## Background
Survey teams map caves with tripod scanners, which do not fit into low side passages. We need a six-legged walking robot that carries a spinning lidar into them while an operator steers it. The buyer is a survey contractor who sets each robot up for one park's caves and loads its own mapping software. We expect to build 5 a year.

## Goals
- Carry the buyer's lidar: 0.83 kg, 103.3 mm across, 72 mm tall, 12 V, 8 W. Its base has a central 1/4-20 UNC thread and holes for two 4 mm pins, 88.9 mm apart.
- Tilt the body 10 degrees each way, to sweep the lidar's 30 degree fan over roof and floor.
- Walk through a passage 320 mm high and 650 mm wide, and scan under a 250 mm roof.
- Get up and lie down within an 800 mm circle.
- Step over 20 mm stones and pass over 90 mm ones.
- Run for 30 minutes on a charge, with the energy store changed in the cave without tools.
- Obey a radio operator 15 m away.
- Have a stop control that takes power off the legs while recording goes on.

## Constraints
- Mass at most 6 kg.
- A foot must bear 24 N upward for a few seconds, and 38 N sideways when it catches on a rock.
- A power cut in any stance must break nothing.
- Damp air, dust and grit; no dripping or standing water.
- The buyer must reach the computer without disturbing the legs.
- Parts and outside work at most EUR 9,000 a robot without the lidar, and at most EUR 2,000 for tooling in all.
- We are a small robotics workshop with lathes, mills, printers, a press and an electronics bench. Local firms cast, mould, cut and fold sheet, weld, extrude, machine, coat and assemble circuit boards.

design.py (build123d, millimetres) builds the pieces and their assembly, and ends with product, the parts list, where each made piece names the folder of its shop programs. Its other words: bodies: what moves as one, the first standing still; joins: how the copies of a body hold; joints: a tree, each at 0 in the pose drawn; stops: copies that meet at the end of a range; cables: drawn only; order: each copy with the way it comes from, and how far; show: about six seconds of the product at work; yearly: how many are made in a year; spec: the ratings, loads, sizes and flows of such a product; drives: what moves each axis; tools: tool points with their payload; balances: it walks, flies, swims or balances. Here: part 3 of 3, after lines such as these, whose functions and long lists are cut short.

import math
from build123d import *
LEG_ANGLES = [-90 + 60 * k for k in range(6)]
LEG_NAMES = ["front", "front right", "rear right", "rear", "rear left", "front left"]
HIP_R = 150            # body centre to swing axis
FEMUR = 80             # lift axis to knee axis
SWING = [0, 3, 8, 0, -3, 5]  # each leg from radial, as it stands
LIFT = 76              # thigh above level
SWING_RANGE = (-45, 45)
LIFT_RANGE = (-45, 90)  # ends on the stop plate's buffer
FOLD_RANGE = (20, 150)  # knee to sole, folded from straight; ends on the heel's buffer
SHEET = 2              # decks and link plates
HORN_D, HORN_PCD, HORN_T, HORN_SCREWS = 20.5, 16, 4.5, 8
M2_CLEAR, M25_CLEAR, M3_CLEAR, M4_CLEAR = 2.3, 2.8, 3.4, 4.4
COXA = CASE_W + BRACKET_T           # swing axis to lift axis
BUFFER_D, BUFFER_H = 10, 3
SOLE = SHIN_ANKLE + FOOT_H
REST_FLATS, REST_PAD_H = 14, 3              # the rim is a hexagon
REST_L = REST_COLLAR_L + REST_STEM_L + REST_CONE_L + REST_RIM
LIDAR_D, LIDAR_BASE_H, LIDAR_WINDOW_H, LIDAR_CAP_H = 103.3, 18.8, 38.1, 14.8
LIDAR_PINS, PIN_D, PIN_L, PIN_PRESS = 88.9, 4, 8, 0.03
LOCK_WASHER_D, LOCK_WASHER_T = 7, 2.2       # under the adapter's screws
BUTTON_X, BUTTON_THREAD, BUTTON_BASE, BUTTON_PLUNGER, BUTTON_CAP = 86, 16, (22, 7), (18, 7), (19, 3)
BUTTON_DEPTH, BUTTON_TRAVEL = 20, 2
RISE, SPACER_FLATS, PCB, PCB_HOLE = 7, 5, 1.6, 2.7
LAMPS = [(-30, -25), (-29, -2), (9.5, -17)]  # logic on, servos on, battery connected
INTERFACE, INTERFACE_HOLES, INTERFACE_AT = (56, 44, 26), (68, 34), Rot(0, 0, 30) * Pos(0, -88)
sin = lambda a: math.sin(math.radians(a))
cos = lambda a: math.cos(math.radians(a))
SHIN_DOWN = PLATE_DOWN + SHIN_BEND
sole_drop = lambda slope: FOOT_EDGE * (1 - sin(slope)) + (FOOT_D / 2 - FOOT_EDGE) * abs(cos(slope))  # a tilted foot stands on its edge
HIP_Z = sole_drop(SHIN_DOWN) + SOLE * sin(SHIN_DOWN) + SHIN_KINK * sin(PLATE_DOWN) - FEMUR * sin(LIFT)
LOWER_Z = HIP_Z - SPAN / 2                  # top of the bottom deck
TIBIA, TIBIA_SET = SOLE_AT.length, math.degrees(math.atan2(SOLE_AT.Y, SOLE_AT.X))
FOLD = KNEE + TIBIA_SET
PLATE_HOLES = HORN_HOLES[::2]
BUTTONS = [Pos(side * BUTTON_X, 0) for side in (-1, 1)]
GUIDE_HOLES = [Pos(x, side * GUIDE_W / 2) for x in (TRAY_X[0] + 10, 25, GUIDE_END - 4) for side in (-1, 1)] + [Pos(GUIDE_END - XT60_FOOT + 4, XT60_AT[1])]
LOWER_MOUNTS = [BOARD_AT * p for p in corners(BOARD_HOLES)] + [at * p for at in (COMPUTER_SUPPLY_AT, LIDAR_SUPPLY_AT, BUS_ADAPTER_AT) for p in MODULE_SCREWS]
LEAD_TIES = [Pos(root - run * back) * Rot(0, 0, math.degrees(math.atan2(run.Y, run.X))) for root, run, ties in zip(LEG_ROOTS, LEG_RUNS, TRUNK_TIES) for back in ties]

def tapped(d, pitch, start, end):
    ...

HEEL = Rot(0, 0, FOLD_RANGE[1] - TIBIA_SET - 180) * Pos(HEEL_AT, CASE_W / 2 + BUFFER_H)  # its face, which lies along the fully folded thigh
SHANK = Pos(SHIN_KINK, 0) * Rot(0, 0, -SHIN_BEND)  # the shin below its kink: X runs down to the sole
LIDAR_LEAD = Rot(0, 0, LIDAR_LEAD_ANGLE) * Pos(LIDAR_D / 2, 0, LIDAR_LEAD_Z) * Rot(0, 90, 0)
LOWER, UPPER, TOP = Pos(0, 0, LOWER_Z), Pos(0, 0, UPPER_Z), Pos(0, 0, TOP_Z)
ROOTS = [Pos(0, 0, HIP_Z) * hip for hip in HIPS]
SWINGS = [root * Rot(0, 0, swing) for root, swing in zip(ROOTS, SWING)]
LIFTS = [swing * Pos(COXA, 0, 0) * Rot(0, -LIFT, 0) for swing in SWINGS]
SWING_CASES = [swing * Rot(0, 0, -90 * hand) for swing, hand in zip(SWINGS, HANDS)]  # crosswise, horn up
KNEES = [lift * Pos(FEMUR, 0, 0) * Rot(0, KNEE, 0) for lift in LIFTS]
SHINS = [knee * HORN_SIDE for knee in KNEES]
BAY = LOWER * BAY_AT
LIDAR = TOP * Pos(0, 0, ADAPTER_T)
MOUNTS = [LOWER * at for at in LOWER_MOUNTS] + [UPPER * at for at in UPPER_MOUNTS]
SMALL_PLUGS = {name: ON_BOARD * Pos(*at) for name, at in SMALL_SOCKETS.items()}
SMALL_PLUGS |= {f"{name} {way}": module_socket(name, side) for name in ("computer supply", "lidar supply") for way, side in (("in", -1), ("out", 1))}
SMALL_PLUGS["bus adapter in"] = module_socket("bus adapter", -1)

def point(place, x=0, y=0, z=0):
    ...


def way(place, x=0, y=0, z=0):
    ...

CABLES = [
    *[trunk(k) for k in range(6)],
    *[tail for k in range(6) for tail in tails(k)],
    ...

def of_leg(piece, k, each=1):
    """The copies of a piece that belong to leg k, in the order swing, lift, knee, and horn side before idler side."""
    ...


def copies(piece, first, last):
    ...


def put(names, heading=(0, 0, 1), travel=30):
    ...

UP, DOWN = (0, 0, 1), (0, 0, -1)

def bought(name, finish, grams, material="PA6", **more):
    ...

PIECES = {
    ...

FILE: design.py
    "Lead tie": bought("cable tie 3.6 x 100", "black plastic", 0.2, flexible=True),
    "Coil tie": bought("releasable cable tie 3.6 x 140", "black plastic", 0.5, flexible=True),

    "Board spacer": bought(f"hexagon spacer M2.5 x {RISE}, tapped through", "brass", 1, "brass C360", threads=[tapped(2.5, 0.45, (0, 0, 0), (0, 0, RISE))]),
    "Rest pad": {"bought": f"FOOT {REST_FLATS}x{REST_PAD_H}", "finish": "black rubber"},
    **{name: {"bought": f"FOOT {BUFFER_D}x{BUFFER_H}", "finish": "black rubber"} for name in ("Lift buffer", "Knee buffer")},
    "Lidar pin": {"bought": "ISO2338 4x8"},
    "Diamond pin": bought(f"diamond locating pin {PIN_D} x {PIN_L}, press-fit shank ground to m6", "stainless steel", 0.7, "stainless steel 303"),
    "Lock washer": bought(f"wedge-locking washer pair M3, {M3_CLEAR} x {LOCK_WASHER_D} x {LOCK_WASHER_T}", "stainless steel", 0.5, "stainless steel 316"),
    "Tray nut": {"bought": "CLINCH M3"},
    **{name: {"bought": size, "finish": "blackened steel"} for name, size in {
        "Swing screw": "ISO4762 M2x5", "Idler screw": "ISO4762 M2x5", "Plate screw": "ISO4762 M2x5",
        "Bracket screw": "ISO10642 M2.5x6", "Roof screw": "ISO7380 M2.5x6", "Stop screw": "ISO7380 M2.5x8"}.items()},
    **{name: {"bought": size, "finish": "stainless steel"} for name, size in {
        "Horn screw": "ISO7380 M2.5x6", "Board screw": "ISO7380 M2.5x5", "Spacer screw": "ISO7380 M2.5x5", "Case screw": "ISO7380 M2.5x12",
        "Adapter screw": "ISO7380 M3x8", "Shin nut": "ISO10511 M4",
        "Guide screw": "TAPPING 2.9x9.5", "Socket screw": "TAPPING 2.9x9.5"}.items()},
}

# The servo bears a fifth of its stall torque for long, so the robot walks tall, with its feet 55 mm outside the lift axes.
RATING = {"rated": 0.8, "peak": 3.8, "speed": 258, "brake": False}  # N m at the horn, and degrees a second without load
BRACKETS = [*copies("Right hip bracket", 1, 3), *copies("Left hip bracket", 1, 3)]
bodies, joints, drives, joins, stops, leg_steps = {"body": []}, [], [], [], [], []
for k, leg in enumerate(LEG_NAMES):
    swing_horn, lift_horn, knee_case, knee_horn, stop, lift_buffer, knee_buffer, clip, tape, leg_shin, leg_foot = (f"{piece}-{k + 1}" for piece in (
        "Swing horn", "Lift horn", "Knee servo", "Knee horn", "Stop plate", "Lift buffer", "Knee buffer", "Lead clip", "Cable band", "Shin", "Foot"))
    idlers, inner, outer, centre, sockets, plugs = (of_leg(piece, k, 3) for piece in ("Idler", "Idler bearing inner ring", "Idler bearing outer ring", "Horn screw", "Bus socket", "Bus plug"))
    (swing_case, lift_case), roof_screws, stop_screws, thigh_plates, spacers, knee_plates, sleeves, bolts, nuts = (of_leg(piece, k, 2) for piece in (
        "Hip servo", "Roof screw", "Stop screw", "Thigh plate", "Thigh spacer", "Knee plate", "Shin sleeve", "Shin bolt", "Shin nut"))
    sunk_screws, bushes, case_screws = (of_leg(piece, k, 4) for piece in ("Bracket screw", "Thigh bush", "Case screw"))
    lift_screws, knee_screws = of_leg("Plate screw", k, 8), of_leg("Plate screw", k + 6, 8)
    cases, horns = (swing_case, lift_case, knee_case), (swing_horn, lift_horn, knee_horn)
    idler_side, horn_side, outward = way(SWINGS[k], y=1), way(SWINGS[k], y=-1), way(SWINGS[k], 1)
    bodies[f"{leg} hip"] = [swing_case, lift_case, BRACKETS[k], *sunk_screws, *roof_screws, stop, *stop_screws, lift_buffer, clip, *sockets[:2], *plugs[:2], *inner[:2]]
    bodies[f"{leg} thigh"] = [*thigh_plates, lift_horn, centre[1], idlers[1], outer[1], *lift_screws, *spacers, *bushes, *case_screws, knee_case, inner[2], sockets[2], plugs[2], tape]
    bodies[f"{leg} shin"] = [leg_shin, *sleeves, knee_buffer, *knee_plates, knee_horn, centre[2], idlers[2], outer[2], *knee_screws, *bolts, *nuts, leg_foot]
    lift_range, knee_range = [a - LIFT for a in LIFT_RANGE], [round(a - FOLD, 1) for a in FOLD_RANGE]
    joints += [
        {"name": f"{leg} swing", "type": "hinge", "on": "body", "moves": f"{leg} hip", "at": list(point(SWINGS[k])), "axis": UP, "range": [a - SWING[k] for a in SWING_RANGE]},
        {"name": f"{leg} lift", "type": "hinge", "on": f"{leg} hip", "moves": f"{leg} thigh", "at": list(point(LIFTS[k])), "axis": list(horn_side), "range": lift_range},
        {"name": f"{leg} knee", "type": "hinge", "on": f"{leg} thigh", "moves": f"{leg} shin", "at": list(point(KNEES[k])), "axis": list(idler_side), "range": knee_range}]
    drives += [{"joint": f"{leg} {axis}", "by": [case, horn], **RATING} for axis, case, horn in zip(("swing", "lift", "knee"), cases, horns)]
    stops += [{"joint": f"{leg} lift", "at": lift_range[1], "between": [thigh_plates[0], lift_buffer]}, {"joint": f"{leg} knee", "at": knee_range[1], "between": [knee_buffer, knee_case]}]
    joins += [[ring, seat, "glue"] for ring, seat in zip(inner + outer, (*cases, *idlers))]  # retaining compound
    joins += [[lift_buffer, stop, "glue"], [knee_buffer, leg_shin, "glue"], [clip, swing_case, "glue"], *[[sleeve, leg_shin, "glue"] for sleeve in sleeves]]
    joins += [[leg_foot, leg_shin, "press"], [tape, thigh_plates[1], "tie"]]  # the foot also has a barb, and the band closes by its hooks
    joins += [[plug, socket, "press"] for plug, socket in zip(plugs, sockets)]  # held by their catches
    leg_steps += [
        *[{"group": f"{leg} {axis} servo", "steps": [{"put": [cases[n], horns[n], sockets[n]]}, put(centre[n], [-v for v in back], 10), put([inner[n], outer[n]], back, 10),
                                                     put(idlers[n], back, 10), put(plugs[n], back, 15)]}
          for n, (axis, back) in enumerate((("swing", DOWN), ("lift", idler_side), ("knee", idler_side)))],
        {"group": f"{leg} hip", "steps": [
            {"put": [f"@{leg} swing servo"]}, put(clip, way(SWING_CASES[k], 1), 10), put(BRACKETS[k], outward, 10), put(sunk_screws, outward, 10),
            put(f"@{leg} lift servo", outward, 35), put(roof_screws, UP, 10), put(stop, UP, 20), put(stop_screws, -outward, 10), put(lift_buffer, outward, 10)]},
        {"group": f"{leg} shin", "steps": [{"put": [leg_shin]}, put(sleeves, idler_side, 40), put(knee_buffer, way(SHINS[k] * HEEL, y=-1), 10), put(leg_foot, way(SHINS[k] * SHANK, 1), 20)]},
        {"group": f"{leg} leg", "steps": [
            {"put": [f"@{leg} knee servo"]}, put(spacers[0], horn_side, 10), put(thigh_plates[0], horn_side, 10), put(bushes[:2], horn_side, 10), put(case_screws[:2], horn_side, 14),
            put(f"@{leg} hip", idler_side, 65), put(lift_screws[:4], horn_side, 10),
            put(spacers[1], idler_side, 10), put(thigh_plates[1], idler_side, 10), put(bushes[2:], idler_side, 10), put(lift_screws[4:] + case_screws[2:], idler_side, 14),
            put(knee_plates[0], horn_side, 10), put(knee_screws[:4], horn_side, 10), put(f"@{leg} shin", idler_side, 45),
            put(knee_plates[1], idler_side, 10), put(knee_screws[4:], idler_side, 10), put(bolts, horn_side, 55), put(nuts, idler_side, 12), {"put": [tape], "in_place": "wound"}]},
        {"put": [f"@{leg} leg"], "path": [[0, 0, -5], list(way(ROOTS[k], 50))]}, put(of_leg("Swing screw", k, HORN_SCREWS), UP, 10)]

bodies["lidar head"] = ["Lidar head-1"]
joints.append({"name": "lidar spin", "type": "hinge", "on": "body", "moves": "lidar head", "at": list(point(LIDAR, z=LIDAR_BASE_H + LIDAR_WINDOW_H / 2)), "axis": UP})
drives.append({"joint": "lidar spin", "by": ["Lidar base-1", "Lidar head-1"], "rated": 0.01, "peak": 0.03, "speed": 3600, "brake": False})
for n, name in enumerate(("power button", "stop button"), 1):
    bodies[name] = [f"Button plunger-{n}", f"Button cap-{n}"]
    joints.append({"name": name, "type": "slide", "on": "body", "moves": name, "at": list(point(TOP * BUTTONS[n - 1], z=BUTTON_BASE[1])), "axis": DOWN,
                   "range": [0, BUTTON_TRAVEL], "holds_by": [f"Button body-{n}", f"Button plunger-{n}"]})

LOWER_COUNT, MOUNT_COUNT = len(LOWER_MOUNTS), len(MOUNTS)
SOLDERED = [*copies("Leg socket", 1, 6), *copies("Small socket", 1, 4), "Terminal-1", *copies("Lamp", 1, len(LAMPS))]
LOWER_PLUGS = [*copies("Leg plug", 1, 6), *copies("Small plug", 1, len(SMALL_PLUGS)), "Data plug-1"]
LOWER_BOARDS, TIES = ["Computer supply-1", "Lidar supply-1", "Bus adapter-1"], copies("Lead tie", 1, len(LEAD_TIES))
LOWER_SOCKETS = [*copies("Leg socket", 1, 6), *copies("Small socket", 1, 4), *["Computer supply-1"] * 2, *["Lidar supply-1"] * 2, *["Bus adapter-1"] * 2]
COMPUTER_PLUGS, INTERFACE_PLUGS = [*copies("USB plug", 1, 3), "Network plug-1", "Barrel plug-1"], ["Network plug-2", "Barrel plug-2"]
PINS, LINERS, TIE_PADS = ["Lidar pin-1", "Diamond pin-1"], [*copies("Grommet", 1, 2), "Edge strip-1"], copies("Tie pad", 1, len(LEAD_TIES))
joins += [
    *[[pad, rest, "glue"] for pad, rest in zip(copies("Rest pad", 1, 6), copies("Belly rest", 1, 6))],
    *[[name, "Lidar adapter-1", "press"] for name in PINS],
    *[[name, "Power board-1", "solder"] for name in SOLDERED],
    *[[name, "Middle deck-1", "snap"] for name in LINERS],
    *[[name, "Middle deck-1", "glue"] for name in (*TIE_PADS, "Receiver socket-1")],  # self-adhesive
    *[[name, "Middle deck-1", "tie"] for name in TIES + copies("Coil tie", 1, 2)],
    ["Battery pad-1", "Battery tray-1", "glue"], ["Tray nut-1", "Bottom deck-1", "press"],
    # The straps close by their hooks
    *[[strap, held, "tie"] for strap in copies("Battery strap", 1, 2) for held in ("Battery-1", "Battery tray-1")],
    # Plugs are held by their latches and sprung contacts, and come out by hand
    *[[plug, socket, "press"] for plug, socket in zip(LOWER_PLUGS, LOWER_SOCKETS)],
    *[[plug, "Computer ports-1", "press"] for plug in COMPUTER_PLUGS],
    *[[plug, "Interface box-1", "press"] for plug in INTERFACE_PLUGS],
    *[[f"Button plug-{n}", f"Button body-{n}", "press"] for n in (1, 2)],
    ["Radio receiver-1", "Receiver socket-1", "press"],
    ["Data plug-2", "Inertial sensor-1", "press"], ["Battery plug-1", "Battery socket-1", "press"], ["Lidar boot-1", "Lidar base-1", "press"],
    ["Computer ports-1", "Computer-1", "solder"], ["Computer heat sink-1", "Computer-1", "glue"], ["Computer fan-1", "Computer heat sink-1", "glue"],
]

# The legs go on the middle deck, and their trunks are tied while its underside is open. The lower bay is built and wired on the open bottom deck,
# and closes the swing joints from below. The top deck is the upper bay's lid.
# Plugs are listed without their leads, which are laid with them
DRAWER = way(BAY, 1)
ORDER = [
    {"put": ["Middle deck-1"]}, put(copies("Board spacer", LOWER_COUNT + 1, MOUNT_COUNT), UP, 10),
    put(copies("Spacer screw", LOWER_COUNT + 1, MOUNT_COUNT), DOWN, 10), put(LINERS, UP, 10), put(TIE_PADS, DOWN, 10),
    *leg_steps, {"put": TIES, "in_place": "tied"},
    {"group": "power board", "steps": [{"put": ["Power board-1"]}, put(SOLDERED)]},
    {"group": "battery guide", "steps": [{"put": ["Battery guide-1"]}, put("Battery socket-1", DRAWER, 20), put(copies("Socket screw", 1, 2), DRAWER, 12)]},
    {"group": "lower bay", "steps": [
        {"put": ["Bottom deck-1"]}, put("Tray nut-1", DOWN, 10), put("@battery guide"), put(copies("Guide screw", 1, len(GUIDE_HOLES)), DOWN, 12),
        put(copies("Board spacer", 1, LOWER_COUNT), UP, 10), put(copies("Spacer screw", 1, LOWER_COUNT), DOWN, 10),
        put("@power board"), put(LOWER_BOARDS), put(copies("Board screw", 1, LOWER_COUNT), UP, 10), put(LOWER_PLUGS[6:], UP, 15),
        put(copies("Hip post", 1, 6), UP, 10), put(copies("Belly rest", 1, 6), DOWN, 20), put(copies("Rest pad", 1, 6), DOWN, 10)]},
    put("@lower bay", DOWN, 60), put(copies("Idler screw", 1, 6 * len(PLATE_HOLES)), DOWN, 10), put(LOWER_PLUGS[:6], UP, 40),
    put(["Computer-1", "Computer heat sink-1", "Computer fan-1", "Computer ports-1"]), put(["Interface box-1", "Interface terminal-1", "Interface lamp-1"]), put("Inertial sensor-1"),
    put(copies("Board screw", LOWER_COUNT + 1, MOUNT_COUNT)), put("Data plug-2"), put("Receiver socket-1"), put("Radio receiver-1"),
    put(COMPUTER_PLUGS, (0, 1, 0), 12), put(INTERFACE_PLUGS, way(INTERFACE_AT, 1), 12), {"put": copies("Coil tie", 1, 2), "in_place": "tied"}, put(copies("Post", 1, 6), UP, 10),
    {"group": "top deck", "steps": [
        {"put": ["Lidar adapter-1"]}, put(PINS, UP, 10), put("Top deck-1", DOWN, 10), put(copies("Lock washer", 1, 4), DOWN, 10), put(copies("Adapter screw", 1, 4), DOWN, 10),
        put(["Lidar base-1", "Lidar window-1", "Lidar cap-1", "Lidar head-1"], UP, 10), put("Lidar screw-1", DOWN, 15),
        *[put([f"Button body-{n}", f"Button plunger-{n}", f"Button cap-{n}"]) for n in (1, 2)], put(copies("Button nut", 1, 2), DOWN), put(copies("Button plug", 1, 2), DOWN, 10)]},
    put("@top deck", UP, 50), put(copies("Deck screw", 1, 6), UP, 55), put("Lidar boot-1", way(LIDAR_LEAD, z=1), 10),
    {"group": "drawer", "steps": [{"put": ["Battery tray-1"]}, put("Battery pad-1"), put("Battery-1"), {"put": copies("Battery strap", 1, 2), "in_place": "threaded"}]},
    put("@drawer", DRAWER, 190), {"put": ["Thumb screw-1"], "path": [[0, 0, 10], list(DRAWER * 30)]}, put("Battery plug-1", DRAWER, 30),
]


def reach(k, ahead=0, out=0, up=0, turn=0):
    """The joint values that move leg k's foot from its stance: ahead along X, outward, up, and round the body's centre."""
    r = HIP_R + COXA + FEMUR * cos(LIFT) + TIBIA * cos(FOLD - LIFT) + out
    x, y = r * cos(turn) - HIP_R + ahead * cos(LEG_ANGLES[k]), r * sin(turn) - ahead * sin(LEG_ANGLES[k])
    far, slope = math.hypot(x, y) - COXA, SHIN_DOWN
    for _ in range(3):  # the foot's tilt changes the height at which it stands
        high = sole_drop(slope) + up - HIP_Z
        fold = math.degrees(math.acos((far ** 2 + high ** 2 - FEMUR ** 2 - TIBIA ** 2) / (2 * FEMUR * TIBIA)))
        lift = math.degrees(math.atan2(high, far) + math.atan2(TIBIA * sin(fold), FEMUR + TIBIA * cos(fold)))
        slope = SHIN_DOWN + (fold - FOLD) - (lift - LIFT)
    values = math.degrees(math.atan2(y, x)) - SWING[k], lift - LIFT, fold - FOLD
    return {f"{LEG_NAMES[k]} {axis}": round(value, 1) for axis, value in zip(("swing", "lift", "knee"), values)}


def gait(first, second, seconds=0.25):
    """One moment of the tripod gait: what the first three legs do, and what the other three do."""
    return {"move": {name: value for k in range(6) for name, value in reach(k, **(second if k % 2 else first)).items()}, "seconds": seconds}


def change_stance(old, new):
    """Opposite legs step in pairs, so that four feet carry the body."""
    air = {"out": (old["out"] + new["out"]) / 2, "up": new["up"] + STEP / 2}
    return [{"move": reach(k, **foot) | reach(k + 3, **foot), "seconds": seconds} for k in range(3) for foot, seconds in ((air, 0.2), (new, 0.2))]


RISE_TO_WALK, FEET_IN, FEET_OUT, STEP, STRIDE, TURN = 55, 60, 38, 25, 30, 8
DROP = LOWER_Z - SHEET - REST_L - REST_PAD_H  # until the belly rests touch
TALL, MID, WIDE = ({"out": out, "up": -RISE_TO_WALK} for out in (0, -FEET_IN, FEET_OUT))
FORE, AFT, AIR, LEFT, RIGHT = MID | {"ahead": STRIDE}, MID | {"ahead": -STRIDE}, MID | {"up": STEP - RISE_TO_WALK}, MID | {"turn": TURN}, MID | {"turn": -TURN}
PARKED = {"out": FEET_OUT, "up": DROP}
SHOW = [
    {"light": True, "move": {"power button": BUTTON_TRAVEL}, "seconds": 0.2},
    gait(TALL, TALL, 0.5), *change_stance(TALL, MID),
    gait(MID, AIR), gait(AFT, FORE), gait(AIR, MID), gait(FORE, AFT), gait(MID, AIR), gait(LEFT, RIGHT), gait(AIR, MID), gait(MID, MID),
    {"move": reach(0, out=140, up=60) | reach(3, out=140, up=60), "seconds": 0.7},
    {"move": reach(0, **WIDE) | reach(3, **WIDE), "seconds": 0.5}, *change_stance(MID, WIDE)[2:],
    gait(PARKED, PARKED, 0.8),
]
for n, moment in enumerate(SHOW[1:], 1):
    moment["move"]["lidar spin"] = 180 * n
SHOW.append({"light": False, "move": {"power button": 0}, "seconds": 0.2})

product = {
    "name": "Hexapod cave mapping robot",
    "yearly": 5,
    "pieces": PIECES,
    "bodies": bodies,
    "joins": joins,
    "joints": joints,
    "drives": drives,
    "stops": stops,
    # The payload is the lidar, which is also among the pieces. The soles carry the robot and no load of their own
    "tools": [*[{"on": f"Foot-{k + 1}", "at": list(point(at * SHANK, SOLE)), "payload_kg": 0} for k, at in enumerate(SHINS)],
              {"on": "Lidar adapter-1", "at": list(point(LIDAR)), "payload_kg": 0.83}],
    # It walks on three feet or more, and parks on its belly rests. If the power fails in another stance, it sinks until the legs stand on their buffers
    "balances": True,
    "cables": CABLES,
    "order": ORDER,
    "show": SHOW,
    "spec": {"grams": 4700,
             "volts": 11.1, "watts": 80, "run_hours": 0.5,
             "loads": [{"on": "Foot-1", "newtons": 24, "way": UP},
                       {"on": "Foot-1", "newtons": 38, "way": (1, 0, 0)}]},  # a foot caught on a rock, with the swing servo stalled
}
